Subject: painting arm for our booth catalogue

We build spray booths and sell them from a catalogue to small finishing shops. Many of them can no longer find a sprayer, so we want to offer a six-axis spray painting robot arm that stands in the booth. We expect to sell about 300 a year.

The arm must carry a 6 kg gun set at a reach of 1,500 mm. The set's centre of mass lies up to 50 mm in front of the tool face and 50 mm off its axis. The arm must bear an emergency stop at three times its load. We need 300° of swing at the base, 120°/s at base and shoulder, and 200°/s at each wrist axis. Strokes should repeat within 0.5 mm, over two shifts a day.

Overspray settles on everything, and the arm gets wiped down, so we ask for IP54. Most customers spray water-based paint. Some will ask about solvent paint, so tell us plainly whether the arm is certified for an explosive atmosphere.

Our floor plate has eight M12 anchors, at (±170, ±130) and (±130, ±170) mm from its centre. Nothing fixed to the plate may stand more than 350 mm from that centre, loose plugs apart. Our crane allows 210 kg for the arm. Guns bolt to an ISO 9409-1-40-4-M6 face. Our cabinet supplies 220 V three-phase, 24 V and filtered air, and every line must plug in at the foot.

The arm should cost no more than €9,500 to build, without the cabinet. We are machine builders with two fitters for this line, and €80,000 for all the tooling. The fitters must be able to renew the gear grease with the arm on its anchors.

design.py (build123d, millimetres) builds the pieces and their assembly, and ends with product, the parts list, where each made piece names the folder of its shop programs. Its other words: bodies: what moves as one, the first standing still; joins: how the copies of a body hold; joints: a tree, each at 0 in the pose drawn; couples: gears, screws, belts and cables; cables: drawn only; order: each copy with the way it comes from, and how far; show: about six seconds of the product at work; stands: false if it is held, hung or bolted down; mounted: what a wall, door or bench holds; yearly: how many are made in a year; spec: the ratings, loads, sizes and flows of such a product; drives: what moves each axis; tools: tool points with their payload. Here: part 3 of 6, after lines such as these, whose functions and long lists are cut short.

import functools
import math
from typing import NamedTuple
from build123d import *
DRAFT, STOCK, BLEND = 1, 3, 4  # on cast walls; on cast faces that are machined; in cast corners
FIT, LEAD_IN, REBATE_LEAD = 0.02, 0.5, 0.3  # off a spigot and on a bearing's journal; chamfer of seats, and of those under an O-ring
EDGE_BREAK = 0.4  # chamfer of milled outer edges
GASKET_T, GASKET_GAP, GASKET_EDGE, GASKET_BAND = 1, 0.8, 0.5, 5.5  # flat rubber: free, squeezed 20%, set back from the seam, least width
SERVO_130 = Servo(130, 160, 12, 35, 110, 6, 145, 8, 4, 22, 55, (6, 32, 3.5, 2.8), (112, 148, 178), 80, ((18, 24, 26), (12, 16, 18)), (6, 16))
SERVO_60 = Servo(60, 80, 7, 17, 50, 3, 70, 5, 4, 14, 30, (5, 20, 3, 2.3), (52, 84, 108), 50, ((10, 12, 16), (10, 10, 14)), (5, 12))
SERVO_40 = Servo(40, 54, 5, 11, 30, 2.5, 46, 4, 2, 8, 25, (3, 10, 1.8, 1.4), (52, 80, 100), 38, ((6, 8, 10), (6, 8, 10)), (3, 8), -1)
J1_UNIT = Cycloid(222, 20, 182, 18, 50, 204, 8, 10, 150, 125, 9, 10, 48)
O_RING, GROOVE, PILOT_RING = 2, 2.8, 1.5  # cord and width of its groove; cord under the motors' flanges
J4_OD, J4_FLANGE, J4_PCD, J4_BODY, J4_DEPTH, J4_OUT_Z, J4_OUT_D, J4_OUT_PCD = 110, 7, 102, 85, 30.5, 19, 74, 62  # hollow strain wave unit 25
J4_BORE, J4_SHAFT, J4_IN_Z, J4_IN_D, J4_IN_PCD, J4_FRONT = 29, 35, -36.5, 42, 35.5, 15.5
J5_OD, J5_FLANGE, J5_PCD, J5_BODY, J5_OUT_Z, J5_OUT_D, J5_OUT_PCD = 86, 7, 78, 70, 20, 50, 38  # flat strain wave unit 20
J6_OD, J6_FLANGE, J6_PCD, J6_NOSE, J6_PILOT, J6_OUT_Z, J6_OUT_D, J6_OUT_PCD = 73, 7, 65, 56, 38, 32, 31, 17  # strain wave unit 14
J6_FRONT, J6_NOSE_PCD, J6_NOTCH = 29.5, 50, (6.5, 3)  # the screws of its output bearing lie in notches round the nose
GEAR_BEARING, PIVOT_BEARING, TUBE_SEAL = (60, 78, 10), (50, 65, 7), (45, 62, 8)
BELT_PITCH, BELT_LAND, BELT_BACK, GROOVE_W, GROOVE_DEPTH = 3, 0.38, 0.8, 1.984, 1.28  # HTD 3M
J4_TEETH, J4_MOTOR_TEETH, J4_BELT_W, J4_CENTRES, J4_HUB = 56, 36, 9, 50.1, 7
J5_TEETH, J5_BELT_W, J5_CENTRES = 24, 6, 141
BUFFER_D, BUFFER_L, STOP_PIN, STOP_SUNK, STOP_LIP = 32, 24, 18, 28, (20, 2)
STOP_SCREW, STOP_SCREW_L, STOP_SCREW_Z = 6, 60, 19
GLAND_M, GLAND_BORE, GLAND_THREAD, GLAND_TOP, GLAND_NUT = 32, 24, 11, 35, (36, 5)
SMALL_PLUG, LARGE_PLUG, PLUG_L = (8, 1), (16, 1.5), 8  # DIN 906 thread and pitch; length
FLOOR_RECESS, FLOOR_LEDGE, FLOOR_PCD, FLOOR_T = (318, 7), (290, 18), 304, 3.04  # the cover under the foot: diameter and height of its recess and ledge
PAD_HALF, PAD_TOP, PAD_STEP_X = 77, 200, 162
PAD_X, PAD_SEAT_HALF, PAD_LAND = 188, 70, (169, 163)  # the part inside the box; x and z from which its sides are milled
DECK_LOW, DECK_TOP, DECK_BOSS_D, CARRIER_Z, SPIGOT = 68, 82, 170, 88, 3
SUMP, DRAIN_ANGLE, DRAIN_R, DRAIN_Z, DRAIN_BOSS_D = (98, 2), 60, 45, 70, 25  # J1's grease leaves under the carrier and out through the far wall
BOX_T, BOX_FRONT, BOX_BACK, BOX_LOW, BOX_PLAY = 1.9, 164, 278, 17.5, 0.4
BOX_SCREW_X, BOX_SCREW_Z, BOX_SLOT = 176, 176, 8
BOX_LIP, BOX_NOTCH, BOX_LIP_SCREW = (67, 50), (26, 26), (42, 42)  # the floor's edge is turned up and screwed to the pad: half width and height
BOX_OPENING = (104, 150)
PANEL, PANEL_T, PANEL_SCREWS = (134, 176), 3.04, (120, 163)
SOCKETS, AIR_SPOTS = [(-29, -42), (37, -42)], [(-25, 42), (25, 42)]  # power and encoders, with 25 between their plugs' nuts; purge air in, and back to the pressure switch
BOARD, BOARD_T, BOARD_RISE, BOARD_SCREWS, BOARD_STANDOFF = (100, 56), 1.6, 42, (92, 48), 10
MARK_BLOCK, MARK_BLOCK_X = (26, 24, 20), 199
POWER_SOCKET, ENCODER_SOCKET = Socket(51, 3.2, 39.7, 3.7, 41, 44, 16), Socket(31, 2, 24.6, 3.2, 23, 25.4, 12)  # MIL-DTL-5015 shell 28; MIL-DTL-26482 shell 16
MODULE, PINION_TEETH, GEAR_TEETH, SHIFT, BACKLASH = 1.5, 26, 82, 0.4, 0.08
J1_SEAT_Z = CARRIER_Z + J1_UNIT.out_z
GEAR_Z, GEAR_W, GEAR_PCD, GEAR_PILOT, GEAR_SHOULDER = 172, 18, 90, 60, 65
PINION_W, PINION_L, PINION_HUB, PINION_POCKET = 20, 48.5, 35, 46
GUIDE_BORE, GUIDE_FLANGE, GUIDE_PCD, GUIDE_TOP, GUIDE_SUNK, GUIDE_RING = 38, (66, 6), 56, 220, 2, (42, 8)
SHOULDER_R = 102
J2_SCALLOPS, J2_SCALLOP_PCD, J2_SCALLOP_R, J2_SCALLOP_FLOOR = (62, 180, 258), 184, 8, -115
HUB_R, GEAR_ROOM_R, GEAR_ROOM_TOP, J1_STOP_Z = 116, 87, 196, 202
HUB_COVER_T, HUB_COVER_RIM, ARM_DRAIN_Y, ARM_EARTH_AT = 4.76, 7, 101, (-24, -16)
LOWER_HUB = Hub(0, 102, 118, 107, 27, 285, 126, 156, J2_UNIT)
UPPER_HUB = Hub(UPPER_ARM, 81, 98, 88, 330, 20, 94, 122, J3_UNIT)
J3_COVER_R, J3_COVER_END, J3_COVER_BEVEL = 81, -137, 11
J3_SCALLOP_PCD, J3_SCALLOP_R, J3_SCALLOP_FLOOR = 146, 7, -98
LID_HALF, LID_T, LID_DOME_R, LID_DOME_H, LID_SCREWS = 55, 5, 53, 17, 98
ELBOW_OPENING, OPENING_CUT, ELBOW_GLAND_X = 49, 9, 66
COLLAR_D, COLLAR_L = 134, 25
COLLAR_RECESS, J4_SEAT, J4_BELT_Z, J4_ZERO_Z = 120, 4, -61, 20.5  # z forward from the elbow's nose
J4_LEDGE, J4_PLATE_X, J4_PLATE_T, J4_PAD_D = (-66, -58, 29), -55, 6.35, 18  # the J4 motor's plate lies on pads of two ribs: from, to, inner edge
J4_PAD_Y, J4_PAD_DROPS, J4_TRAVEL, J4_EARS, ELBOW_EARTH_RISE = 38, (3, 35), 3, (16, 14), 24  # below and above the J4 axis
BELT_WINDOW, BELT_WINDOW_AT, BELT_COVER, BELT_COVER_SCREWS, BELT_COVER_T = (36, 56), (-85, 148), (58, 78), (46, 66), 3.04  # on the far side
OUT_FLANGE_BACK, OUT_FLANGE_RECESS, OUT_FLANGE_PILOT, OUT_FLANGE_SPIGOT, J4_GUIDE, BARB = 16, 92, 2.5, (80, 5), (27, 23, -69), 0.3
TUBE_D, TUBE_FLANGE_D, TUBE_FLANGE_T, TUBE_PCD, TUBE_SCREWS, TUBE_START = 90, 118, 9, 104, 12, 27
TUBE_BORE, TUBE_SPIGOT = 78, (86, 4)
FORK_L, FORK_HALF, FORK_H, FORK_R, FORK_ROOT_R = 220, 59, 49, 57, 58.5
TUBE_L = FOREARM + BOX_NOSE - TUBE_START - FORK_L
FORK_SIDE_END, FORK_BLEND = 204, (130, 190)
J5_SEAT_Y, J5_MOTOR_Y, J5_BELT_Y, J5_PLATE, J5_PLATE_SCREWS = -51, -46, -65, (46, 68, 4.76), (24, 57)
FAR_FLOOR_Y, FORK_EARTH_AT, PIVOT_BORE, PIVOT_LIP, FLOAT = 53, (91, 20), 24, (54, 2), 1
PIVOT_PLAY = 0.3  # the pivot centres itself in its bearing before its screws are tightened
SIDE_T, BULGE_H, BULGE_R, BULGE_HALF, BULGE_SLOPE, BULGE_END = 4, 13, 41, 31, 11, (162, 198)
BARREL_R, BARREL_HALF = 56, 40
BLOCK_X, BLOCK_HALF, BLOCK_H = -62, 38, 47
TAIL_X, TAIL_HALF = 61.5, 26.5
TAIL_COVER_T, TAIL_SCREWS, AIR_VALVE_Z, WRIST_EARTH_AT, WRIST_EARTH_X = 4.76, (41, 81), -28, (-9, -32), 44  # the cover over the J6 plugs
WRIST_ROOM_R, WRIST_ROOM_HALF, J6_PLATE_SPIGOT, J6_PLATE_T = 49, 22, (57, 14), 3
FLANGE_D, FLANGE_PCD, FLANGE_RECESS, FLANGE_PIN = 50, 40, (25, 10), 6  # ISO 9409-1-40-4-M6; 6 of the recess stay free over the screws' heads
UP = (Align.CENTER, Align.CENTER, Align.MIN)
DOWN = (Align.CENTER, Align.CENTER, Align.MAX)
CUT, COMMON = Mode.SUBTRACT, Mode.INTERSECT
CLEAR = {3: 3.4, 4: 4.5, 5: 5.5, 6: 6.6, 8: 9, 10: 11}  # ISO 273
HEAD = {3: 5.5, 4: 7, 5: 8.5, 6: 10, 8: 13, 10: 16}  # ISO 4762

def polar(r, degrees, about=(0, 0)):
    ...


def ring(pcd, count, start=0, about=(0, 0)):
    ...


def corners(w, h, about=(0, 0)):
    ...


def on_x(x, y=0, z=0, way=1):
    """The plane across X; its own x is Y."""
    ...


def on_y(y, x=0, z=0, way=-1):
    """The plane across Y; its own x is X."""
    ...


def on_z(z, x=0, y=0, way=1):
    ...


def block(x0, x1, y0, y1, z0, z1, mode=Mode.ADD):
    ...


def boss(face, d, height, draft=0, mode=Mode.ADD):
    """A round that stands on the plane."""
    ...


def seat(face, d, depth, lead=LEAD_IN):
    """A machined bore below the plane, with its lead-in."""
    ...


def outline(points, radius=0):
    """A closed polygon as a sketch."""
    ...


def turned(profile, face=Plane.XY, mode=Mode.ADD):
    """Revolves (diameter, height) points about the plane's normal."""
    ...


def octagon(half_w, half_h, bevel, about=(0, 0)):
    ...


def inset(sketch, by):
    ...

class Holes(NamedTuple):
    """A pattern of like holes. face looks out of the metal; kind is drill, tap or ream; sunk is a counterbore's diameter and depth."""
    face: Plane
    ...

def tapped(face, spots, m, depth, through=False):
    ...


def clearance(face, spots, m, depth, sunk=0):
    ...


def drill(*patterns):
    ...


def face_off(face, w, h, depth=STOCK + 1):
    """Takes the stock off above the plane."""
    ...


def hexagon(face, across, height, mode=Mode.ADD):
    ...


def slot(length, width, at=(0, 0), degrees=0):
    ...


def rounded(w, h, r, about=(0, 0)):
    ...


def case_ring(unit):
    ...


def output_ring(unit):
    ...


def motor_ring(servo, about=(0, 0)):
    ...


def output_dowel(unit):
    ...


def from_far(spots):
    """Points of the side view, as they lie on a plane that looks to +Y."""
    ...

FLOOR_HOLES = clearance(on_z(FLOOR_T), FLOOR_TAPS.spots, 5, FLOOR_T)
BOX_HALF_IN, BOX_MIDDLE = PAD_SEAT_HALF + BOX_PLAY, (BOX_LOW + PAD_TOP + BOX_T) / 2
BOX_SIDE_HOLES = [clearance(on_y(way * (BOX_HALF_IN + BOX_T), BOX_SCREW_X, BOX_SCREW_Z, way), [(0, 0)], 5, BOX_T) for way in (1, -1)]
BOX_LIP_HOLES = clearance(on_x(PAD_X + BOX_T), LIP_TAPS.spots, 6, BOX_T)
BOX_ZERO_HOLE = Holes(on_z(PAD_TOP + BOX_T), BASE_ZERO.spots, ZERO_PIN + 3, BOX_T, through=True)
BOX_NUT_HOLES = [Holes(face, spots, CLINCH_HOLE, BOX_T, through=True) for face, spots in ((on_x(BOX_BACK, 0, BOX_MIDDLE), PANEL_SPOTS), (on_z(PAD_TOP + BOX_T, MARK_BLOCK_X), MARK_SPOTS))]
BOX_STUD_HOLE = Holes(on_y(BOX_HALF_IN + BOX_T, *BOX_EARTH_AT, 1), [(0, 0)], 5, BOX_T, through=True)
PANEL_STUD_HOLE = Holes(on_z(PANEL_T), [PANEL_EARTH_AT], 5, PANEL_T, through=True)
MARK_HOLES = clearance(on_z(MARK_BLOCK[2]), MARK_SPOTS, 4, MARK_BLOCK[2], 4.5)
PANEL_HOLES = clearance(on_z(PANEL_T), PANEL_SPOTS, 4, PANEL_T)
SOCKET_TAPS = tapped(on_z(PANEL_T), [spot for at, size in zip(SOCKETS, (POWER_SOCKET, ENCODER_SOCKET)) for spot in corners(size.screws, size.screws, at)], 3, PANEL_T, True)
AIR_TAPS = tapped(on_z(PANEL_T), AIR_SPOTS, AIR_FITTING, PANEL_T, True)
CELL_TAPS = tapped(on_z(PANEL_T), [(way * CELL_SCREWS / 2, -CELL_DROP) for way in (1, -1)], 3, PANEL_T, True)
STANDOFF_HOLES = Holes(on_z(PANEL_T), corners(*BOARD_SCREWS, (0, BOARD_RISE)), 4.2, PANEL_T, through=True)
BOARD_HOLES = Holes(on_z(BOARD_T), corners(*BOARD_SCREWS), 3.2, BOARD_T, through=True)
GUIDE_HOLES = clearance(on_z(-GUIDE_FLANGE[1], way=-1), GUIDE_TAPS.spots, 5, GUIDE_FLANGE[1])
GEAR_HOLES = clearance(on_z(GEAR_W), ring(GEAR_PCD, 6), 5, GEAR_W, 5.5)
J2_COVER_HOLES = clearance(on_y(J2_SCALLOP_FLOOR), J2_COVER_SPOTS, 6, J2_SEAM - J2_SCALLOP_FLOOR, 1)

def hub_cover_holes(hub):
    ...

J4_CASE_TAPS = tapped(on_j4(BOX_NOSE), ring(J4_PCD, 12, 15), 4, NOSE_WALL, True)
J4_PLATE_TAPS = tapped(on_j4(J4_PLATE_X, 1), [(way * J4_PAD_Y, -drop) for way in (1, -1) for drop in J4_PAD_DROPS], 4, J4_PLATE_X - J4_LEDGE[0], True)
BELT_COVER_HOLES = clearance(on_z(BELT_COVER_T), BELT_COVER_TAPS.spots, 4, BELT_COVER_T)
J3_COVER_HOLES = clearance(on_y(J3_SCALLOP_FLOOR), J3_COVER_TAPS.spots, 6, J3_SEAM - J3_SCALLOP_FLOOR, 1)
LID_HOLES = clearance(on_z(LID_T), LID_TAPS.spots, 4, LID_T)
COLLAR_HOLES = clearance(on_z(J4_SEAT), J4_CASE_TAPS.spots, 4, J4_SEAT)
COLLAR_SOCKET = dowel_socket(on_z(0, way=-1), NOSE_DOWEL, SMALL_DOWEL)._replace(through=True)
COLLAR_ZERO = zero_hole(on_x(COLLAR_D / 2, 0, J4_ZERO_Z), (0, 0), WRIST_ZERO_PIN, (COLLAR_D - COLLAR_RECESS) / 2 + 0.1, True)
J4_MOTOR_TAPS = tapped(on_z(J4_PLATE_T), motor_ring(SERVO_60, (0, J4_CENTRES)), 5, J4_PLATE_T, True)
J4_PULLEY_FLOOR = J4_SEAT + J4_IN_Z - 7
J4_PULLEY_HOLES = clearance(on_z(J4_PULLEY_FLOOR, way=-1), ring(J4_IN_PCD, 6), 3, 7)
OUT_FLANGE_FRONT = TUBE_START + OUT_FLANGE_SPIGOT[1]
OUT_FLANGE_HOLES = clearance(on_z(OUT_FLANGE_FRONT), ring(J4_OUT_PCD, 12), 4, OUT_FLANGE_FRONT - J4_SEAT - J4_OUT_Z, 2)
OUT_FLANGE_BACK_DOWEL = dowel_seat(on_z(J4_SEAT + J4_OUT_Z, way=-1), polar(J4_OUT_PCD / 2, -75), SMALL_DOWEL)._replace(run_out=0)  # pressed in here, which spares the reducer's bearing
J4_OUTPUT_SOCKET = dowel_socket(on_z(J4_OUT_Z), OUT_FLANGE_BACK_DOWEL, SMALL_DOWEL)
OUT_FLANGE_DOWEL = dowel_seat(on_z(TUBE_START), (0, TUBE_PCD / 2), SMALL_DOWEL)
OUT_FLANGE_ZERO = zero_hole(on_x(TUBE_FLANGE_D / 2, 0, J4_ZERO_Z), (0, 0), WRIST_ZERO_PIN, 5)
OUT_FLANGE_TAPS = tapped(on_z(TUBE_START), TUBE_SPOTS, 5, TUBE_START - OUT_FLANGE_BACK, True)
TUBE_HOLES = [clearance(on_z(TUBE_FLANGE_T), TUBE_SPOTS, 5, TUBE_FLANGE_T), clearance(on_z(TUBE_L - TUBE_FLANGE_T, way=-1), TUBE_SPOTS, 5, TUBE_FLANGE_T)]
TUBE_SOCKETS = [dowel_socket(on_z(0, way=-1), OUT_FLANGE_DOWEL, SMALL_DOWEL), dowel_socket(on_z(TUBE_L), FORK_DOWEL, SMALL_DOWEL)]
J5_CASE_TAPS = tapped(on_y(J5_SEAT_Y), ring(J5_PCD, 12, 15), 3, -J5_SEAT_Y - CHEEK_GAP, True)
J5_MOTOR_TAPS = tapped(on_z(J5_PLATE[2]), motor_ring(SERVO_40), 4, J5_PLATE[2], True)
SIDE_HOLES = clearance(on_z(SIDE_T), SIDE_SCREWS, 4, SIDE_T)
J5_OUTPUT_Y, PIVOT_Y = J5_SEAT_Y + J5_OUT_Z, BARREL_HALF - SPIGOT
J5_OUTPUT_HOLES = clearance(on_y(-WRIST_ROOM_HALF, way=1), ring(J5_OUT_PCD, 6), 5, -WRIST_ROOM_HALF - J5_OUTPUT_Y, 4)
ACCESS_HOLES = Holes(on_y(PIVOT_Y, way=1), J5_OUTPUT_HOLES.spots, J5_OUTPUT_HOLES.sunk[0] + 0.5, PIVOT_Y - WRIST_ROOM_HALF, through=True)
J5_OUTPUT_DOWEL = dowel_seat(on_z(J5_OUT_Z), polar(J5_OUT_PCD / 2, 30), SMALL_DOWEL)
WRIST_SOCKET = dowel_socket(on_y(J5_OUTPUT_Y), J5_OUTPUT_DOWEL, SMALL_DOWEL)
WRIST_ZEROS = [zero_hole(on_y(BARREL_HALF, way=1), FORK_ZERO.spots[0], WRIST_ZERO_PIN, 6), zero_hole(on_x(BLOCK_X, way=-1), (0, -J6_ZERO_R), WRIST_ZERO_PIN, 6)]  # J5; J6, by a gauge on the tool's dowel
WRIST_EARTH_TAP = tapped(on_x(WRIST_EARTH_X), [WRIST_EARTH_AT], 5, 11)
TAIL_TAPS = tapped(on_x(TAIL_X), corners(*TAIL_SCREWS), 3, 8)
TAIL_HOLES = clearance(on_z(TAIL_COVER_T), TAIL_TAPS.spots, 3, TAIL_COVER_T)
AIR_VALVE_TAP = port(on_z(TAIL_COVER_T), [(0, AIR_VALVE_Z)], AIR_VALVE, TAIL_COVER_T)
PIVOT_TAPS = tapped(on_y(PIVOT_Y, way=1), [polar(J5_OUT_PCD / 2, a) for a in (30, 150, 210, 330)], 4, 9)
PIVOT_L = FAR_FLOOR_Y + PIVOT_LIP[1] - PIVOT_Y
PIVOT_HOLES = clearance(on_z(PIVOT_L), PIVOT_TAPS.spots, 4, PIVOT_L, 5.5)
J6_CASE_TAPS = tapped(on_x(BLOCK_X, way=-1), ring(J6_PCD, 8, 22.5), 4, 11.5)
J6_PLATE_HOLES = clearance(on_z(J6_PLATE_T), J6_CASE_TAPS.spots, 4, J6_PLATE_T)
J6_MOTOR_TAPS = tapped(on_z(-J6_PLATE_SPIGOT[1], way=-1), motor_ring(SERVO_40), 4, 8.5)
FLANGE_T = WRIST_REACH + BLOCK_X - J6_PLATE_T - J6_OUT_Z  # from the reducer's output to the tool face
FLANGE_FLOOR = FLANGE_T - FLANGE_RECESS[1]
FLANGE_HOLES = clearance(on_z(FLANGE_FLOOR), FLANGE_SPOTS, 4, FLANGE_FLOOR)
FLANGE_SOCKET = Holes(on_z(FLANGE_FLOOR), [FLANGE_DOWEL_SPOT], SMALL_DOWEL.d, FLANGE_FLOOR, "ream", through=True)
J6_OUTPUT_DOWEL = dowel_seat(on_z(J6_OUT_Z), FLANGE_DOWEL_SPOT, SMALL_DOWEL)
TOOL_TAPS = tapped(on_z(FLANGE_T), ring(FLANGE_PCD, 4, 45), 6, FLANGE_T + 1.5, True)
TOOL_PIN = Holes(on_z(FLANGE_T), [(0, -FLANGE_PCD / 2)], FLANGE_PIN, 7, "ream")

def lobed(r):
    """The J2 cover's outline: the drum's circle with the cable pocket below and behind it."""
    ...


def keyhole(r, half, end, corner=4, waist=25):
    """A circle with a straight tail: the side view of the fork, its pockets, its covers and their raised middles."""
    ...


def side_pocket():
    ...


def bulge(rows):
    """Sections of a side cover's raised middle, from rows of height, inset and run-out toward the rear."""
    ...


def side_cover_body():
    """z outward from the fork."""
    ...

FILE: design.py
@functools.cache
def side_cover_room():
    with BuildPart() as room:
        loft(bulge([(-STOCK - 1, 5, 0.8), (SIDE_T - 1, 6, 0.65), (BULGE_H + 0.5, BULGE_SLOPE + 1, -0.05)]), ruled=True)
    return room.part


@functools.cache
def make_side_cover():
    with BuildPart() as cover:
        add(side_cover_body())
        add(side_cover_room(), mode=CUT)
        face_off(on_z(0, way=-1), 3 * FORK_L, 3 * FORK_R)
        drill(SIDE_HOLES)
    return cover.part


@functools.cache
def wrist_body():
    with BuildPart() as wrist:
        for way in (1, -1):
            boss(on_y(0, way=way), 2 * BARREL_R + 1.6, BARREL_HALF + STOCK, DRAFT + 0.2)
        extrude(on_y(0) * rounded(-BLOCK_X + STOCK, 2 * BLOCK_H + 1.4, 2, ((BLOCK_X - STOCK) / 2, 0)), BLOCK_HALF, both=True, taper=DRAFT + 0.2)
        extrude(on_y(0) * rounded(TAIL_X + STOCK, 2 * BLOCK_H + 1, 2, ((TAIL_X + STOCK) / 2, 0)), TAIL_HALF, both=True, taper=DRAFT + 0.2)
    return wrist.part


@functools.cache
def wrist_room():
    half = WRIST_ROOM_HALF
    with BuildPart() as room:
        boss(on_y(half), 2 * WRIST_ROOM_R, 2 * half)
        extrude(on_x(0) * rounded(2 * half, 2 * BLOCK_H - 10, 3), TAIL_X + STOCK + 1)
        for spot in TAIL_TAPS.spots:
            boss(on_x(TAIL_X - 13, *spot), 9, 14 + STOCK, mode=CUT)
        extrude(on_x(WRIST_EARTH_X) * slot(28, 14, (WRIST_EARTH_AT[0], WRIST_EARTH_AT[1] - 7), 90), -17, mode=CUT)
        extrude(on_x(0) * rounded(2 * half, 2 * half, 8), BLOCK_X - STOCK - 1)
        extrude(on_y(PIVOT_Y - 4) * slot(86, 18, (0, 3), 90), PIVOT_Y - half)  # way of the J6 cables and of the earth lead
        boss(on_y(0, way=1), PIVOT_BORE, BARREL_HALF + STOCK + 1)
    return room.part


def make_wrist_body():
    with BuildPart() as wrist:
        add(wrist_body())
        add(wrist_room(), mode=CUT)
        for way in (1, -1):
            face_off(on_y(way * BARREL_HALF, way=way), 3 * BARREL_R, 3 * BARREL_R)
        seat(on_y(-BARREL_HALF), J5_BODY + 2, BARREL_HALF + J5_OUTPUT_Y - 2)
        seat(on_y(J5_OUTPUT_Y - 2), J5_OUT_D, 2)
        seat(on_y(BARREL_HALF, way=1), PIVOT_BEARING[0] + PIVOT_PLAY, SPIGOT)
        face_off(on_x(BLOCK_X, way=-1), 3 * BLOCK_H, 3 * BLOCK_H)
        seat(on_x(BLOCK_X, way=-1), J6_PLATE_SPIGOT[0], J6_PLATE_SPIGOT[1] + 12)
        face_off(TAIL_TAPS.face, 3 * TAIL_HALF, 3 * BLOCK_H)
        drill(J5_OUTPUT_HOLES, ACCESS_HOLES, PIVOT_TAPS, J6_CASE_TAPS, TAIL_TAPS, WRIST_EARTH_TAP, WRIST_SOCKET, *WRIST_ZEROS)
    return wrist.part


# ---------------------------------------------------------------- sheet pieces
BOX_FLAT_Y, BOX_FLAT_Z = BOX_HALF_IN - BOX_T, (PAD_TOP - BOX_LOW - 3 * BOX_T) / 2  # half sizes of the back between its bends
BOX_WALLS = [  # turn about the box's axis, distance of the bend, half length of the bend, half width of the wall, its depth
    (0, BOX_FLAT_Y, BOX_FLAT_Z - 1, BOX_FLAT_Z + BOX_T - 0.2, BOX_BACK - BOX_FRONT),
    (180, BOX_FLAT_Y, BOX_FLAT_Z - 1, BOX_FLAT_Z + BOX_T - 0.2, BOX_BACK - BOX_FRONT),
    (90, BOX_FLAT_Z, BOX_FLAT_Y - 1, BOX_HALF_IN + BOX_T, BOX_BACK - BOX_FRONT),
    (270, BOX_FLAT_Z, BOX_FLAT_Y - 1, BOX_HALF_IN + BOX_T, BOX_BACK - PAD_X - 2 * BOX_T)]  # the floor ends in the lip
BOX_RELIEF = 2 * BOX_T + 1.5  # from the back to where a wall widens


def box_lip():
    """The floor's upturned edge, notched for the cables."""
    side = [(BOX_LIP[0], BOX_LOW + 2 * BOX_T), BOX_LIP, (BOX_NOTCH[0], BOX_LIP[1]), BOX_NOTCH]
    return outline(side + [(-u, v) for u, v in side[::-1]])


def make_connector_box():
    back, t = on_x(BOX_BACK, 0, BOX_MIDDLE), BOX_T
    with BuildPart() as box:
        extrude(back * octagon(BOX_FLAT_Y, BOX_FLAT_Z, 1), -t)
        extrude(back * rounded(*BOX_OPENING, 4), -t, mode=CUT)
        for turn, at, bend, wide, deep in BOX_WALLS:
            with Locations(back.location * Rot(0, 0, turn)):
                with Locations(Pos(at, 0, -2 * t) * Rot(90, 0, 0)):
                    add(quarter_bend(t, 2 * bend))
                block(at + t, at + 2 * t, -bend, bend, -2 * t, -BOX_RELIEF)
                block(at + t, at + 2 * t, -wide, wide, -BOX_RELIEF, -deep)
        with Locations(Pos(PAD_X + 2 * t, 0, BOX_LOW + 2 * t) * Rot(-90, 0, 90)):
            add(quarter_bend(t, 2 * BOX_LIP[0]))
        extrude(on_x(PAD_X) * box_lip(), t)
        for holes in BOX_SIDE_HOLES:  # slots, as the pad's face is left as cast
            extrude(holes.face * slot(BOX_SLOT, holes.d), -t, mode=CUT)
        drill(BOX_LIP_HOLES, *BOX_NUT_HOLES, BOX_STUD_HOLE, BOX_ZERO_HOLE)
    return box.part


def quarter_bend(t, length):
    with BuildPart() as bend:
        Cylinder(2 * t, length)
        Cylinder(t, length, mode=CUT)
        block(0, 2 * t, 0, 2 * t, -length, length, COMMON)
    return bend.part


def make_connector_panel():
    with BuildPart() as panel:
        extrude(rounded(*PANEL, 5), PANEL_T)
        for spot, size in zip(SOCKETS, (POWER_SOCKET, ENCODER_SOCKET)):
            with Locations(spot):
                Hole(size.hole / 2)
        drill(PANEL_HOLES, SOCKET_TAPS, AIR_TAPS, CELL_TAPS, STANDOFF_HOLES, PANEL_STUD_HOLE)
    return panel.part


def make_floor_cover():
    with BuildPart() as cover:
        boss(Plane.XY, FLOOR_RECESS[0] - 1, FLOOR_T)
        drill(FLOOR_HOLES)
    return cover.part


def make_belt_cover():
    with BuildPart() as cover:
        extrude(rounded(*BELT_COVER, 6), BELT_COVER_T)
        drill(BELT_COVER_HOLES)
    return cover.part


def tail_outline():
    return rounded(2 * TAIL_HALF, 2 * BLOCK_H, 3)


def make_wrist_cover():
    with BuildPart() as cover:
        extrude(tail_outline(), TAIL_COVER_T)
        drill(TAIL_HOLES, AIR_VALVE_TAP)
    return cover.part


def make_hub_cover(hub):
    with BuildPart() as cover:
        boss(Plane.XY, hub.cover, HUB_COVER_T)
        Hole(GLAND_M / 2 + 0.25)
        drill(hub_cover_holes(hub))
    return cover.part


def make_lower_hub_cover():
    return make_hub_cover(LOWER_HUB)


def make_upper_hub_cover():
    return make_hub_cover(UPPER_HUB)


def make_j4_motor_plate():
    """About the J4 axis, y downward. The tension screws bear on its two ears; it slides on its slots."""
    (notch, ear), wide, narrow, low = J4_EARS, J4_PAD_Y + J4_PAD_D / 2, SERVO_60.frame / 2 + 1.5, J4_CENTRES + SERVO_60.frame / 2 + 1.5
    side = [(notch, notch), (notch, -ear), (wide - 11, -ear), (wide, 11 - ear), (wide, J4_PAD_DROPS[1] + 12), (narrow, J4_PAD_DROPS[1] + 16), (narrow, low)]
    with BuildPart() as plate:
        extrude(outline(side + [(-u, v) for u, v in side[::-1]], 3), J4_PLATE_T)
        with Locations((0, J4_CENTRES)):
            Hole(SERVO_60.pilot / 2 + 0.2)
        for spot in from_far(J4_PLATE_TAPS.spots):
            extrude(slot(CLEAR[4] + 2 * J4_TRAVEL, CLEAR[4], spot, 90), J4_PLATE_T, mode=CUT)
        drill(J4_MOTOR_TAPS)
    return plate.part


def make_j5_motor_plate():
    with BuildPart() as plate:
        extrude(rounded(*J5_PLATE[:2], 5), J5_PLATE[2])
        Hole(SERVO_40.pilot / 2 + 0.2)
        for spot in corners(*J5_PLATE_SCREWS):
            extrude(slot(CLEAR[4] + 4, CLEAR[4], spot), J5_PLATE[2], mode=CUT)
        drill(J5_MOTOR_TAPS)
    return plate.part


def make_mark_block():
    with BuildPart() as mark:
        Box(*MARK_BLOCK, align=UP)
        drill(MARK_HOLES)
    return mark.part


def make_encoder_board():
    with BuildPart() as board:
        extrude(rounded(*BOARD, 2), BOARD_T)
        drill(BOARD_HOLES)
    return board.part


# ---------------------------------------------------------------- gaskets, at their free thickness
def gasket(outer, inner, holes, ear=0):
    """A band between two outlines, which also closes round each screw."""
    with BuildPart() as band:
        with BuildSketch():
            add(outer)
            add(inner, mode=CUT)
            with Locations(*holes.spots):
                if ear:
                    Circle(ear)
                Circle(holes.d / 2, mode=CUT)
        extrude(amount=GASKET_T)
    return band.part


def disc(d):
    with BuildSketch() as sketch:
        Circle(d / 2)
    return sketch.sketch


def make_panel_gasket():
    return gasket(inset(rounded(*PANEL, 5), GASKET_EDGE), rounded(*BOX_OPENING, 4), PANEL_HOLES)


def make_floor_gasket():
    return gasket(disc(FLOOR_RECESS[0] - 2), disc(FLOOR_LEDGE[0] + 1), FLOOR_HOLES)


def make_belt_gasket():
    return gasket(inset(rounded(*BELT_COVER, 6), GASKET_EDGE), rounded(*BELT_WINDOW, 5), BELT_COVER_HOLES)


def make_wrist_gasket():
    return gasket(inset(tail_outline(), GASKET_EDGE), rounded(2 * WRIST_ROOM_HALF, 2 * BLOCK_H - 10, 3), TAIL_HOLES, 4.5)

def make_j2_gasket():
    return gasket(lobed(SHOULDER_R - GASKET_EDGE), lobed(SHOULDER_R - GASKET_EDGE - GASKET_BAND), J2_COVER_HOLES, J2_SCALLOP_R - 1)


def make_j3_gasket():
    return gasket(disc(2 * J3_COVER_R), disc(2 * (J3_COVER_R - GASKET_BAND)), J3_COVER_HOLES, J3_SCALLOP_R)


def hub_gasket(hub):
    return gasket(disc(hub.cover - 2 * GASKET_EDGE), disc(hub.opening + 2), hub_cover_holes(hub))


def make_lower_hub_gasket():
    return hub_gasket(LOWER_HUB)


def make_upper_hub_gasket():
    return hub_gasket(UPPER_HUB)


def make_lid_gasket():
    return gasket(inset(rounded(2 * LID_HALF, 2 * LID_HALF, 7), GASKET_EDGE), octagon(ELBOW_OPENING, ELBOW_OPENING, OPENING_CUT), LID_HOLES)


@functools.cache
def make_side_gasket():
    return gasket(keyhole(FORK_R - GASKET_EDGE, FORK_H - GASKET_EDGE, FORK_SIDE_END - 1), side_pocket(), SIDE_HOLES)


# ---------------------------------------------------------------- turned pieces: outside and bore as (diameter, z) from the back to the front; a third number chamfers that corner
def broken(points):
    out = []
    for k, (d, z, *size) in enumerate(points):
        if not size:
            out.append((d, z))
            continue
        for other in (points[k - 1], points[(k + 1) % len(points)]):
            far = math.hypot((other[0] - d) / 2, other[1] - z)
            out.append((d + (other[0] - d) * size[0] / far, z + (other[1] - z) * size[0] / far))
    return out


def profile(outside, bore):
    return broken([*outside, *bore[::-1]])


C = LEAD_IN
GUIDE_L = GUIDE_TOP - DECK_LOW - GUIDE_SUNK
J1_GUIDE = profile([(GUIDE_FLANGE[0], -GUIDE_FLANGE[1], C), (GUIDE_FLANGE[0], 0, C), (TUBE_SEAL[0] - FIT, 0), (TUBE_SEAL[0] - FIT, GUIDE_L - 4), (TUBE_SEAL[0] - 2.5, GUIDE_L)],
                   [(GUIDE_BORE, -GUIDE_FLANGE[1], 2), (GUIDE_BORE, GUIDE_L, 1)])
GUIDE_GROOVE = (GUIDE_RING[0], GUIDE_RING[1] - GROOVE / 2, GUIDE_RING[1] + GROOVE / 2)
JOURNAL_Z = GEAR_ROOM_TOP - GEAR_Z
GEAR_D, PINION_D = MODULE * (GEAR_TEETH + 2 - 2 * SHIFT), MODULE * (PINION_TEETH + 2 + 2 * SHIFT)
GEAR_BLANK = profile([(GEAR_D, 0, C), (GEAR_D, GEAR_W, C), (GEAR_SHOULDER, GEAR_W, 1), (GEAR_SHOULDER, JOURNAL_Z), (GEAR_BEARING[0] + FIT, JOURNAL_Z), (GEAR_BEARING[0] + FIT, JOURNAL_Z + GEAR_BEARING[2] - 0.5, C)],
                     [(GEAR_PILOT, 0, C), (GEAR_PILOT, SPIGOT + 0.5), (J1_UNIT.bore, SPIGOT + 0.5), (J1_UNIT.bore, JOURNAL_Z + GEAR_BEARING[2] - 0.5, C)])
PINION_BLANK = profile([(PINION_HUB, 0, C), (PINION_HUB, PINION_L - PINION_W, C), (PINION_D, PINION_L - PINION_W, C), (PINION_D, PINION_L, C)], [(SERVO_130.shaft, 0, C), (SERVO_130.shaft, PINION_L, C)])
COLLAR = profile([(COLLAR_D, 0, 1), (COLLAR_D, COLLAR_L, 1.5)], [(J4_BODY, 0, C), (J4_BODY, J4_SEAT, C), (COLLAR_RECESS, J4_SEAT), (COLLAR_RECESS, COLLAR_L, C)])
J4_OUTPUT_Z = J4_SEAT + J4_OUT_Z
OUT_FLANGE = profile([(TUBE_FLANGE_D, OUT_FLANGE_BACK, C), (TUBE_FLANGE_D, TUBE_START, C), (OUT_FLANGE_SPIGOT[0] - FIT, TUBE_START), (OUT_FLANGE_SPIGOT[0] - FIT, OUT_FLANGE_FRONT, C)],
                     [(OUT_FLANGE_RECESS, OUT_FLANGE_BACK, C), (OUT_FLANGE_RECESS, J4_OUTPUT_Z - OUT_FLANGE_PILOT), (J4_OUT_D, J4_OUTPUT_Z - OUT_FLANGE_PILOT, 0.3), (J4_OUT_D, J4_OUTPUT_Z),
                      (J4_SHAFT + 2, J4_OUTPUT_Z), (J4_SHAFT + 2, J4_OUTPUT_Z + 2), (J4_GUIDE[0], J4_OUTPUT_Z + 2), (J4_GUIDE[0], OUT_FLANGE_FRONT, C)])
J4_GUIDE_NECK = (J4_GUIDE[0] - FIT, J4_OUTPUT_Z + 1.9, OUT_FLANGE_FRONT)  # between the barb and the head: diameter, from, to
J4_GUIDE_TUBE = profile([(J4_GUIDE[0] - 0.4, J4_GUIDE[2]), (J4_GUIDE[0] - 0.4, J4_OUTPUT_Z - 1), (J4_GUIDE[0] + 2 * BARB, J4_OUTPUT_Z + 1), (J4_GUIDE[0] + 2 * BARB, OUT_FLANGE_FRONT), (J4_GUIDE[0] + 5, OUT_FLANGE_FRONT), (J4_GUIDE[0] + 5, OUT_FLANGE_FRONT + 3, C)],
                        [(J4_GUIDE[1], J4_GUIDE[2], C), (J4_GUIDE[1], OUT_FLANGE_FRONT + 3, 1)])
J4_PULLEY_D, J4_PULLEY_FACE = J4_TEETH * BELT_PITCH / math.pi - 2 * BELT_LAND, J4_BELT_W + 2
J4_PULLEY = profile([(J4_PULLEY_D, J4_BELT_Z - J4_PULLEY_FACE / 2, EDGE_BREAK), (J4_PULLEY_D, J4_BELT_Z + J4_PULLEY_FACE / 2), (J4_IN_D + 7, J4_BELT_Z + J4_PULLEY_FACE / 2), (J4_IN_D + 7, J4_SEAT + J4_IN_Z + 2, C)],
                    [(J4_IN_D + 1, J4_BELT_Z - J4_PULLEY_FACE / 2, C), (J4_IN_D + 1, J4_PULLEY_FLOOR), (J4_BORE, J4_PULLEY_FLOOR), (J4_BORE, J4_SEAT + J4_IN_Z), (J4_IN_D, J4_SEAT + J4_IN_Z), (J4_IN_D, J4_SEAT + J4_IN_Z + 2, C)])
TUBE = profile([(TUBE_FLANGE_D, 0, C), (TUBE_FLANGE_D, TUBE_FLANGE_T, C), (TUBE_D, TUBE_FLANGE_T), (TUBE_D, TUBE_L - TUBE_FLANGE_T), (TUBE_FLANGE_D, TUBE_L - TUBE_FLANGE_T, C), (TUBE_FLANGE_D, TUBE_L, C), (TUBE_SPIGOT[0] - FIT, TUBE_L), (TUBE_SPIGOT[0] - FIT, TUBE_L + TUBE_SPIGOT[1], C)],
               [(OUT_FLANGE_SPIGOT[0], 0, C), (OUT_FLANGE_SPIGOT[0], OUT_FLANGE_SPIGOT[1] + 1), (TUBE_BORE, OUT_FLANGE_SPIGOT[1] + 2), (TUBE_BORE, TUBE_L + TUBE_SPIGOT[1], 1)])
PIVOT = profile([(PIVOT_BEARING[0] - FIT, 0, C), (PIVOT_BEARING[0] - FIT, PIVOT_L - PIVOT_LIP[1] - PIVOT_BEARING[2] - 2), (PIVOT_BEARING[0] + FIT, PIVOT_L - PIVOT_LIP[1] - PIVOT_BEARING[2] - 1), (PIVOT_BEARING[0] + FIT, PIVOT_L - PIVOT_LIP[1]), (PIVOT_LIP[0], PIVOT_L - PIVOT_LIP[1]), (PIVOT_LIP[0], PIVOT_L, C)],
                [(PIVOT_BORE, 0, 1), (PIVOT_BORE, PIVOT_L, 1.5)])
J6_PLATE = profile([(J6_PLATE_SPIGOT[0] - FIT, -J6_PLATE_SPIGOT[1], C), (J6_PLATE_SPIGOT[0] - FIT, 0), (J6_OD, 0), (J6_OD, J6_PLATE_T, C)],
                   [(SERVO_40.pilot, -J6_PLATE_SPIGOT[1], C), (SERVO_40.pilot, -2), (J6_PILOT, -2), (J6_PILOT, J6_PLATE_T, C)])
TOOL_FLANGE = profile([(FLANGE_D - FIT, -1.5, C), (FLANGE_D - FIT, FLANGE_T, C)],
                      [(J6_OUT_D, -1.5, 0.3), (J6_OUT_D, 0), (8, 0), (8, FLANGE_FLOOR), (FLANGE_RECESS[0], FLANGE_FLOOR), (FLANGE_RECESS[0], FLANGE_T, C)])
STOP_PIN_L = BUFFER_L + STOP_LIP[1]  # over the casting's face
STOP = profile([(STOP_PIN - FIT, -STOP_SUNK, C), (STOP_PIN - FIT, BUFFER_L), (STOP_LIP[0], BUFFER_L), (STOP_LIP[0], STOP_PIN_L, C)],
               [(CLEAR[STOP_SCREW], -STOP_SUNK), (CLEAR[STOP_SCREW], STOP_SCREW_Z), (HEAD[STOP_SCREW] + 1, STOP_SCREW_Z), (HEAD[STOP_SCREW] + 1, STOP_PIN_L, C)])


def turned_piece(shape, *patterns, groove=None):
    with BuildPart() as piece:
        turned(shape)
        if groove:
            d, z0, z1 = groove
            turned([(d, z0), (2 * d, z0), (2 * d, z1), (d, z1)], mode=CUT)
        drill(*patterns)
    return piece.part


def make_j1_cable_tube():
    return turned_piece(J1_GUIDE, GUIDE_HOLES, groove=GUIDE_GROOVE)


def make_j4_collar():
    return turned_piece(COLLAR, COLLAR_HOLES, COLLAR_SOCKET, COLLAR_ZERO)


def make_j4_output_flange():
    return turned_piece(OUT_FLANGE, OUT_FLANGE_HOLES, OUT_FLANGE_TAPS, OUT_FLANGE_BACK_DOWEL, OUT_FLANGE_DOWEL, OUT_FLANGE_ZERO)


def make_j4_cable_tube():
    return turned_piece(J4_GUIDE_TUBE, groove=J4_GUIDE_NECK)


def make_forearm_tube():
    return turned_piece(TUBE, *TUBE_HOLES, *TUBE_SOCKETS)


def make_j5_pivot():
    return turned_piece(PIVOT, PIVOT_HOLES)


def make_j6_motor_plate():
    return turned_piece(J6_PLATE, J6_PLATE_HOLES, J6_MOTOR_TAPS)


def make_tool_flange():
    return turned_piece(TOOL_FLANGE, FLANGE_HOLES, FLANGE_SOCKET, TOOL_TAPS, TOOL_PIN)


@functools.cache
def make_stop_pin():
    return turned_piece(STOP)


def tooth_gaps(teeth, shift):
    """The gaps of a 20 degree involute gear with a tooth on +x."""
    pitch_r, angle = MODULE * teeth / 2, math.radians(20)
    base_r, root_r, over_r = pitch_r * math.cos(angle), pitch_r - MODULE * (1.25 - shift), pitch_r + MODULE * (1.1 + shift)
    thick = MODULE * (math.pi / 2 + 2 * shift * math.tan(angle)) - BACKLASH

    def flank(r, side):
        roll = math.acos(base_r / r)
        return polar(r, side * (180 / teeth - math.degrees(thick / 2 / pitch_r + math.tan(angle) - angle - math.tan(roll) + roll)))

    radii = (root_r + 0.3 * MODULE, (root_r + over_r) / 2, over_r)
    with BuildSketch() as gap:
        with BuildLine():
            for side in (1, -1):
                ThreePointArc(*[flank(r, side) for r in radii])
            ThreePointArc(flank(radii[0], 1), (root_r, 0), flank(radii[0], -1))
            Line(flank(over_r, 1), flank(over_r, -1))
        make_face()
    with BuildSketch() as gaps:
        with PolarLocations(0, teeth, 180 / teeth):
            add(gap.sketch)
    return gaps.sketch


def keyway(servo, z0, z1):
    block(0, servo.shaft / 2 + servo.key[3], -servo.key[0] / 2, servo.key[0] / 2, z0, z1, CUT)


def make_j1_centre_gear():
    with BuildPart() as gear:
        turned(GEAR_BLANK)
        extrude(tooth_gaps(GEAR_TEETH, -SHIFT), GEAR_W, dir=(0, 0, 1), mode=CUT)
        drill(GEAR_HOLES)
    return gear.part


def make_j1_pinion():
    with BuildPart() as pinion:
        turned(PINION_BLANK)
        extrude(on_z(PINION_L - PINION_W) * tooth_gaps(PINION_TEETH, SHIFT), PINION_W, dir=(0, 0, 1), mode=CUT)
        keyway(SERVO_130, 0, PINION_L)
    return pinion.part


def belt_grooves(teeth, z0, z1):
    bottom = teeth * BELT_PITCH / (2 * math.pi) - BELT_LAND - GROOVE_DEPTH
    with BuildSketch() as grooves:
        with PolarLocations(bottom + GROOVE_W, teeth, 180 / teeth):
            SlotOverall(2 * GROOVE_W, GROOVE_W)
    extrude(on_z(z0) * grooves.sketch, z1 - z0, mode=CUT)


def make_j4_pulley():
    with BuildPart() as pulley:
        turned(J4_PULLEY)
        belt_grooves(J4_TEETH, J4_BELT_Z - J4_PULLEY_FACE / 2, J4_BELT_Z + J4_PULLEY_FACE / 2)
        drill(J4_PULLEY_HOLES)
    return pulley.part


# ---------------------------------------------------------------- bought units, drawn to their catalogue sizes
def motor_holes(servo):
    return Holes(on_z(-servo.flange, way=-1), from_far(motor_ring(servo)), CLEAR[servo.screw], servo.flange, through=True)


def plug_at(servo, which):
    """Middle of the power plug (0) on the brake, or of the encoder's plug (1)."""
    high, wide, long = servo.plugs[which]
    return Vector((servo.frame + high) / 2, servo.hand * (1 - 2 * which) * (wide / 2 + 1), -servo.lengths[which] - long / 2 - 2)


def plug(servo, which):
    at, (high, wide, long) = plug_at(servo, which), servo.plugs[which]
    block(servo.cap / 2 - 8, at.X + high / 2, at.Y - wide / 2, at.Y + wide / 2, at.Z - long / 2, at.Z + long / 2)


def servo_section(servo):
    return octagon(servo.frame / 2, servo.frame / 2, servo.frame / 2 - servo.flat)


@functools.cache
def make_servo_stator(servo):
    back, bore = servo.lengths[0], servo.frame / 2
    with BuildPart() as stator:
        Box(servo.frame, servo.frame, servo.flange, align=DOWN)
        Cylinder(servo.corner / 2, servo.flange, align=DOWN, mode=COMMON)
        extrude(on_z(-servo.flange) * servo_section(servo), servo.flange - back)
        for u, v in motor_ring(servo) + from_far(motor_ring(servo)):  # grooves for the screws
            boss(on_z(-servo.flange, u, v, -1), HEAD[servo.screw] + 1, back, mode=CUT)
        turned([(0, 0), (servo.pilot - FIT, 0), (servo.pilot - FIT, servo.pilot_h - C), (servo.pilot - 1, servo.pilot_h), (0, servo.pilot_h)])
        boss(on_z(-servo.flange, way=-1), bore + 1, back - 2 * servo.flange, mode=CUT)
        Hole(servo.shaft / 2 + 1.55)
        drill(motor_holes(servo))
    return stator.part


def key_z(servo):
    return servo.shaft_l - 1 - servo.key[1] / 2


def key_seat(servo, z):
    width, length, depth, _ = servo.key
    extrude(on_x(servo.shaft / 2 - depth, 0, z) * slot(length, width, degrees=90), width, mode=CUT)


def shaft_end_tap(servo):
    return tapped(on_z(servo.shaft_l), [(0, 0)], *servo.end_tap)


@functools.cache
def make_servo_rotor(servo):
    (stator, brake, encoder), journal, d = servo.lengths, servo.shaft + 3, servo.shaft - FIT
    disc = (stator + brake) / 2
    with BuildPart() as rotor:
        turned([(0, 8 - encoder), (journal / 2, 8 - encoder), (journal / 2, -brake), (journal, -brake), (journal, -disc - 2), (0.6 * servo.frame, -disc - 2), (0.6 * servo.frame, 2 - disc), (journal, 2 - disc),
                (journal, servo.flange + 0.1 - stator), (servo.frame / 2, servo.flange + 0.1 - stator), (servo.frame / 2, -servo.flange - 0.1), (journal, -servo.flange - 0.1),
                (journal, servo.pilot_h + 1), (d, servo.pilot_h + 1), (d, servo.shaft_l - C), (d - 1, servo.shaft_l), (0, servo.shaft_l)])
        key_seat(servo, key_z(servo))
        drill(shaft_end_tap(servo))
    return rotor.part


@functools.cache
def make_servo_brake(servo):
    stator, brake, _ = servo.lengths
    with BuildPart() as case:
        extrude(on_z(-stator) * servo_section(servo), stator - brake)
        plug(servo, 0)
        for u, v in motor_ring(servo) + from_far(motor_ring(servo)):
            boss(on_z(-stator, u, v, -1), HEAD[servo.screw] + 1, brake, mode=CUT)
        boss(on_z(-(stator + brake) / 2 - 2.3), 0.6 * servo.frame + 2, 4.6, mode=CUT)
        boss(on_z(-stator, way=-1), servo.shaft + 3.8, brake - stator, mode=CUT)
    return case.part


@functools.cache
def make_servo_encoder(servo):
    _, brake, encoder = servo.lengths
    with BuildPart() as cap:
        boss(on_z(-brake, way=-1), servo.cap, encoder - brake)
        chamfer(cap.edges().group_by(Axis.Z)[0], 2)
        plug(servo, 1)
        boss(on_z(-brake, way=-1), (servo.shaft + 3) / 2 + 0.6, encoder - brake - 7, mode=CUT)
    return cap.part


@functools.cache
def make_key(servo):
    """Lies along z, its underside on x = 0."""
    with BuildPart() as key:
        extrude(on_x(0) * slot(servo.key[1], servo.key[0], degrees=90), servo.key[0])
    return key.part


def case_holes(unit):
    return clearance(on_z(unit.flange), case_ring(unit), unit.bolt, unit.flange)


def output_taps(unit):
    return tapped(on_z(unit.out_z), output_ring(unit), unit.out_bolt, 2 * unit.out_bolt)


def races(d, z0, z1, play):
    """Outline of an output that runs in its case on a pair of main bearings."""
    step = (z1 - z0) / 5
    return [(d + play, z0), (d + play, z0 + step), (d + 8 + play, z0 + step + 4), (d + 8 + play, z1 - step - 4), (d + play, z1 - step), (d + play, z1)]


def case_ring_d(unit):
    return unit.pilot - 1.5 * O_RING


def case_ring_z(unit):
    return -unit.rear / 2


@functools.cache
def make_cycloid_case(unit):
    d, groove, front = unit.pilot - FIT, case_ring_z(unit), unit.out_z - 6
    with BuildPart() as case:
        turned([(d - 2, -unit.rear), (d, 1 - unit.rear), (d, groove - GROOVE / 2), (case_ring_d(unit), groove - GROOVE / 2), (case_ring_d(unit), groove + GROOVE / 2), (d, groove + GROOVE / 2), (d, 0),
                (unit.od, 0), (unit.od, unit.flange), (d, unit.flange), (d, front), *races(unit.out_d, -unit.rear, front, 0.1)[::-1]])
        drill(case_holes(unit))
    return case.part


def face_ring_d(unit):
    """Inside the bolt circle, so that no bolt hole passes the O-ring by."""
    return unit.out_pcd - unit.out_bolt - 9


@functools.cache
def make_cycloid_output(unit):
    ring_d = face_ring_d(unit)
    with BuildPart() as output:
        turned([(unit.bore, -unit.rear), *races(unit.out_d, -unit.rear, unit.out_z - 6, -FIT), (unit.out_d - FIT, unit.out_z - C), (unit.out_d - 1, unit.out_z),
                (ring_d + GROOVE, unit.out_z), (ring_d + GROOVE, unit.out_z - 0.8 * O_RING), (ring_d - GROOVE, unit.out_z - 0.8 * O_RING), (ring_d - GROOVE, unit.out_z), (unit.bore, unit.out_z)])
        if unit is J1_UNIT:
            boss(on_z(-unit.rear), GEAR_PILOT + 4.1, unit.rear + 4.1, mode=CUT)
            drill(Holes(on_z(unit.out_z), ring(SUMP[0] - 16, 3), 12, unit.out_z + unit.rear, through=True))  # the grease passes along its three cranks
        drill(output_taps(unit), output_dowel(unit))
    return output.part


J1_INPUT_Z = J1_SEAT_Z - GEAR_Z
J1_INPUT_TAPS = tapped(on_z(J1_INPUT_Z, way=-1), GEAR_HOLES.spots, 5, 11, True)


def make_j1_input():
    z = J1_INPUT_Z
    with BuildPart() as sleeve:
        turned([(J1_UNIT.bore, z - SPIGOT), (GEAR_PILOT - FIT, z - SPIGOT), (GEAR_PILOT - FIT, z), (GEAR_PCD + 16, z), (GEAR_PCD + 16, z + 11), (GEAR_PILOT + 4, z + 11), (GEAR_PILOT + 4, 4), (J1_UNIT.bore, 4)])
        drill(J1_INPUT_TAPS)
    return sleeve.part


def make_input_gear(unit, servo):
    """In the motor's frame: the sleeve on the shaft, and the first stage's pinion without its teeth."""
    end = servo.shaft_l
    with BuildPart() as gear:
        turned([(servo.shaft, servo.pilot_h + 1), (unit.bore - 3, servo.pilot_h + 1), (unit.bore - 3, end + 6), (20, end + 6), (20, end + 20), (CLEAR[6], end + 20), (CLEAR[6], end + 0.5), (servo.shaft, end + 0.5)])
        keyway(servo, 0, end + 0.5)
    return gear.part


J4_CASE_HOLES = clearance(on_z(J4_FLANGE), J4_CASE_TAPS.spots, 4, J4_FLANGE)
J4_OUTPUT_TAPS = tapped(on_z(J4_OUT_Z), OUT_FLANGE_HOLES.spots, 4, 6.5)
J4_INPUT_TAPS = tapped(on_z(J4_IN_Z, way=-1), J4_PULLEY_HOLES.spots, 3, 5.5, True)
J5_CASE_HOLES = Holes(on_z(-J5_FLANGE, way=-1), J5_CASE_TAPS.spots, CLEAR[3], J5_FLANGE, "drill", (6, 3.2), True)
J5_OUTPUT_TAPS = tapped(on_z(J5_OUT_Z), J5_OUTPUT_HOLES.spots, 5, 8.5)
J6_CASE_HOLES = clearance(on_z(J6_FLANGE), J6_CASE_TAPS.spots, 4, J6_FLANGE)
J6_OUTPUT_TAPS = tapped(on_z(J6_OUT_Z), FLANGE_HOLES.spots, 4, 8)
J6_NOSE_TAPS = tapped(on_z(J6_FRONT - J6_NOTCH[1]), ring(J6_NOSE_PCD, 12, 15), 3, 7.5)


def make_j4_case():
    with BuildPart() as case:
        turned([(J4_SHAFT + 0.1, -J4_DEPTH), (J4_BODY - 1.6, -J4_DEPTH), (J4_BODY - FIT, 0.8 - J4_DEPTH), (J4_BODY - FIT, 0), (J4_OD, 0), (J4_OD, J4_FLANGE), (J4_BODY, J4_FLANGE), (J4_BODY, J4_FRONT),
                *races(J4_OUT_D, -4, J4_FRONT, 0.1)[::-1], (J4_SHAFT + 0.1, -4)])
        drill(J4_CASE_HOLES)
    return case.part


def make_j4_output():
    with BuildPart() as output:
        turned([(J4_SHAFT + 0.9, -3.9), *races(J4_OUT_D, -3.9, J4_FRONT, -FIT), (J4_OUT_D - FIT, J4_OUT_Z - C), (J4_OUT_D - 1, J4_OUT_Z), (J4_SHAFT + 0.9, J4_OUT_Z)])
        drill(J4_OUTPUT_TAPS, J4_OUTPUT_SOCKET)
    return output.part


def make_j4_input():
    with BuildPart() as shaft:
        turned([(J4_BORE, J4_IN_Z), (J4_IN_D - FIT, J4_IN_Z), (J4_IN_D - FIT, -J4_DEPTH - 0.1), (J4_SHAFT, -J4_DEPTH - 0.1), (J4_SHAFT, J4_OUT_Z + 1), (J4_BORE, J4_OUT_Z + 1)])
        drill(J4_INPUT_TAPS)
    return shaft.part


def make_j5_case():
    with BuildPart() as case:
        turned([(10.1, -J5_FLANGE), (J5_OD, -J5_FLANGE), (J5_OD, 0), (J5_BODY - FIT, 0), (J5_BODY - FIT, J5_OUT_Z - 4), (J5_BODY - 2, J5_OUT_Z - 3), *races(J5_OUT_D, -2, J5_OUT_Z - 3, 0.1)[::-1], (10.1, -2)])
        drill(J5_CASE_HOLES)
    return case.part


def make_j5_output():
    with BuildPart() as output:
        turned([(44.2, -1.9), *races(J5_OUT_D, -1.9, J5_OUT_Z - 3, -FIT), (J5_OUT_D - FIT, J5_OUT_Z - C), (J5_OUT_D - 1, J5_OUT_Z), (0, J5_OUT_Z), (0, 6.1), (44.2, 6.1)])
        drill(J5_OUTPUT_TAPS, J5_OUTPUT_DOWEL)
    return output.part


def make_j5_input():
    belt, d = J5_BELT_Y - J5_SEAT_Y, SERVO_40.shaft - FIT
    with BuildPart() as shaft:
        turned([(0, belt - 6), (d, belt - 6), (d, belt + 5.5), (10, belt + 5.5), (10, -1.9), (44, -1.9), (44, 6), (0, 6)])
        key_seat(SERVO_40, belt)
    return shaft.part


def make_j6_case():
    front = J6_FRONT
    with BuildPart() as case:
        turned([(28.2, -4), (J6_PILOT - FIT, -4), (J6_PILOT - FIT, 0), (J6_OD, 0), (J6_OD, J6_FLANGE), (J6_NOSE, J6_FLANGE), (J6_NOSE, front - 1), (J6_NOSE - 2, front), *races(J6_OUT_D, 2, front, 0.1)[::-1], (28.2, 2)])
        with Locations(*J6_NOSE_TAPS.places()):
            Cylinder(J6_NOTCH[0] / 2, J6_NOTCH[1], align=UP, mode=CUT)
        drill(J6_CASE_HOLES, J6_NOSE_TAPS)
    return case.part


def make_j6_output():
    with BuildPart() as output:
        turned([(28.2, 2.1), *races(J6_OUT_D, 2.1, J6_FRONT, -FIT), (J6_OUT_D - FIT, J6_OUT_Z - 0.3), (J6_OUT_D - 0.6, J6_OUT_Z), (0, J6_OUT_Z), (0, 12.1), (28.2, 12.1)])
        drill(J6_OUTPUT_TAPS, J6_OUTPUT_DOWEL)
    return output.part


J6_SHAFT_END = SERVO_40.shaft_l - J6_PLATE_SPIGOT[1] - J6_PLATE_T


def make_j6_wave_generator():
    """Its web is screwed against the end of the motor's shaft."""
    end = J6_SHAFT_END
    with BuildPart() as hub:
        turned([(SERVO_40.shaft, -6), (16, -6), (16, 2.1), (28, 2.1), (28, 12), (7, 12), (7, end + 2), (CLEAR[3], end + 2), (CLEAR[3], end), (SERVO_40.shaft, end)])
        keyway(SERVO_40, -6, end)
    return hub.part


def grub_tap(servo, z, reach):
    return tapped(on_x(reach, 0, z), [(0, 0)], 3 if servo is SERVO_40 else 4, reach - servo.shaft / 2 - servo.key[3], True)


J4_GRUB, J5_GRUB = grub_tap(SERVO_60, -11, 15), grub_tap(SERVO_40, 0, J5_TEETH * BELT_PITCH / (2 * math.pi) - BELT_LAND)


@functools.cache
def make_stock_pulley(teeth, width, servo, hub):
    """Flanged pulley with its teeth centred on z = 0 and its hub below."""
    d, half = teeth * BELT_PITCH / math.pi - 2 * BELT_LAND, width / 2 + 1
    with BuildPart() as pulley:
        boss(on_z(-half), d, 2 * half)
        belt_grooves(teeth, -half, half)
        for z in (half, -half - 1.5):
            boss(on_z(z), d + 4, 1.5)
        if hub:
            boss(on_z(-half - 1.5, way=-1), 30, hub)
        Hole(servo.shaft / 2)
        keyway(servo, -half - 2 - hub, half + 2)
        with Locations((J4_GRUB if hub else J5_GRUB).face):
            Cylinder((J4_GRUB if hub else J5_GRUB).d / 2, (J4_GRUB if hub else J5_GRUB).depth + 1, align=DOWN, mode=CUT)
    return pulley.part


def belt_run(teeth, other, centres):
    """Pitch radii of two pulleys, the slant of the belt's spans in radians, and the count of its teeth."""
    a, b = [count * BELT_PITCH / (2 * math.pi) for count in (teeth, other)]
    slant = math.asin((a - b) / centres)
    return a, b, slant, round((2 * centres * math.cos(slant) + math.pi * (a + b) + 2 * slant * (a - b)) / BELT_PITCH)


def make_belt(teeth, other, width, centres):
    """Round a pulley at the origin and another at x = centres."""
    a, b, slant, count = belt_run(teeth, other, centres)
    leaves, half = 90 - math.degrees(slant), count * BELT_PITCH / 2
    wraps = a * (math.pi / 2 + slant), b * (math.pi / 2 - slant)

    def point(s, h):
        """So far along the pitch line from behind the first pulley, and h outside it."""
        side, s = (1, s) if s < half else (-1, 2 * half - s)
        if s < wraps[0]:
            x, y = polar(a + h, 180 - math.degrees(s / a))
        elif s < half - wraps[1]:
            x, y = polar(s - wraps[0], leaves - 90, polar(a + h, leaves))
        else:
            x, y = polar(b + h, math.degrees((half - s) / b), (centres, 0))
        return x, side * y

    tooth = ((-0.9, 0), (-0.55, 0.95), (0.55, 0.95), (0.9, 0))
    rear, front = [[polar(r + BELT_BACK, angle, at) for angle in (leaves, middle, -leaves)] for r, middle, at in ((a, 180, (0, 0)), (b, 0, (centres, 0)))]
    with BuildPart() as belt:
        with BuildSketch():
            with BuildLine():
                for arc in (rear, front):
                    ThreePointArc(*arc)
                for k in (0, 2):
                    Line(rear[k], front[k])
            make_face()
        extrude(amount=width / 2, both=True)
        extrude(outline([point((k + 0.5) * BELT_PITCH + u, -BELT_LAND - v) for k in range(count) for u, v in tooth]), width, both=True, mode=CUT)
    return belt.part


def make_bearing_ring(bearing, outer):
    """One ring of a thin section ball bearing; the balls are drawn as a band on the inner ring."""
    bore, od, width = bearing
    middle, ball = (bore + od) / 2, (od - bore) / 4
    with BuildPart() as race:
        a, b = (middle + 0.6 * ball, od) if outer else (bore, middle - 0.6 * ball)
        turned(broken([(a, 0, 0.3), (b, 0, 0.3), (b, width, 0.3), (a, width, 0.3)]))
        with Locations((0, 0, width / 2)):
            Torus(middle / 2, ball / 2 + 0.03 * outer, mode=CUT if outer else Mode.ADD)
    return race.part


def make_shaft_seal():
    """The open side looks to +z."""
    d, od, w = TUBE_SEAL
    with BuildPart() as seal:
        turned([(od - 1.2, 0), (od, 0.8), (od, w - 0.8), (od - 1.2, w), (od - 4.5, w), (od - 4.5, 2.2), (d + 4.8, 2.2), (d + 5.5, w - 1), (d + 3.6, w - 0.4), (d, w - 2.2), (d + 3.3, 2.2), (d + 3.5, 0)])
    return seal.part


@functools.cache
def make_o_ring(bore, thick=O_RING):
    with BuildPart() as cord:
        Torus((bore + thick) / 2, thick / 2)
    return cord.part


@functools.cache
def make_screw(standard, m, length):
    with BuildPart() as screw:
        turned([(0, -length), (m - 1.2 * min(m / 5, 1), -length), (m, 0.6 * min(m / 5, 1) - length), (m, 0), (0, 0)])
        if standard == "ISO4762":
            turned([(0, 0), (HEAD[m], 0), (HEAD[m], 0.9 * m), (0.9 * HEAD[m], m), (0, m)])
            hexagon(on_z(m), {3: 2.5, 4: 3, 5: 4, 6: 5, 8: 6, 10: 8}[m], -0.55 * m, CUT)
        elif standard == "ISO7380":
            turned([(0, 0), (1.9 * m, 0), (1.9 * m, 0.08 * m), (1.55 * m, 0.33 * m), (0.8 * m, 0.55 * m), (0, 0.55 * m)])
            hexagon(on_z(0.55 * m), {3: 2, 4: 2.5, 5: 3, 6: 4}[m], -0.33 * m, CUT)
        else:
            hexagon(Plane.XY, m / 2, -min(0.5 * m, length / 2), CUT)
    return screw.part


END_WASHER, SLOT_WASHER = (CLEAR[6], 28, 3), (4.3, 9, 0.8)


@functools.cache
def make_washer(bore, d, thick):
    with BuildPart() as washer:
        turned([(bore, 0), (d, 0), (d, thick), (bore, thick)])
    return washer.part


@functools.cache
def make_taper_plug(plug):
    m = plug[0]
    with BuildPart() as body:
        turned([(0, -PLUG_L), (m - 1.2, -PLUG_L), (m, 0.6 - PLUG_L), (m, 0), (0, 0)])
        hexagon(Plane.XY, m / 2, -PLUG_L / 2, CUT)
    return body.part
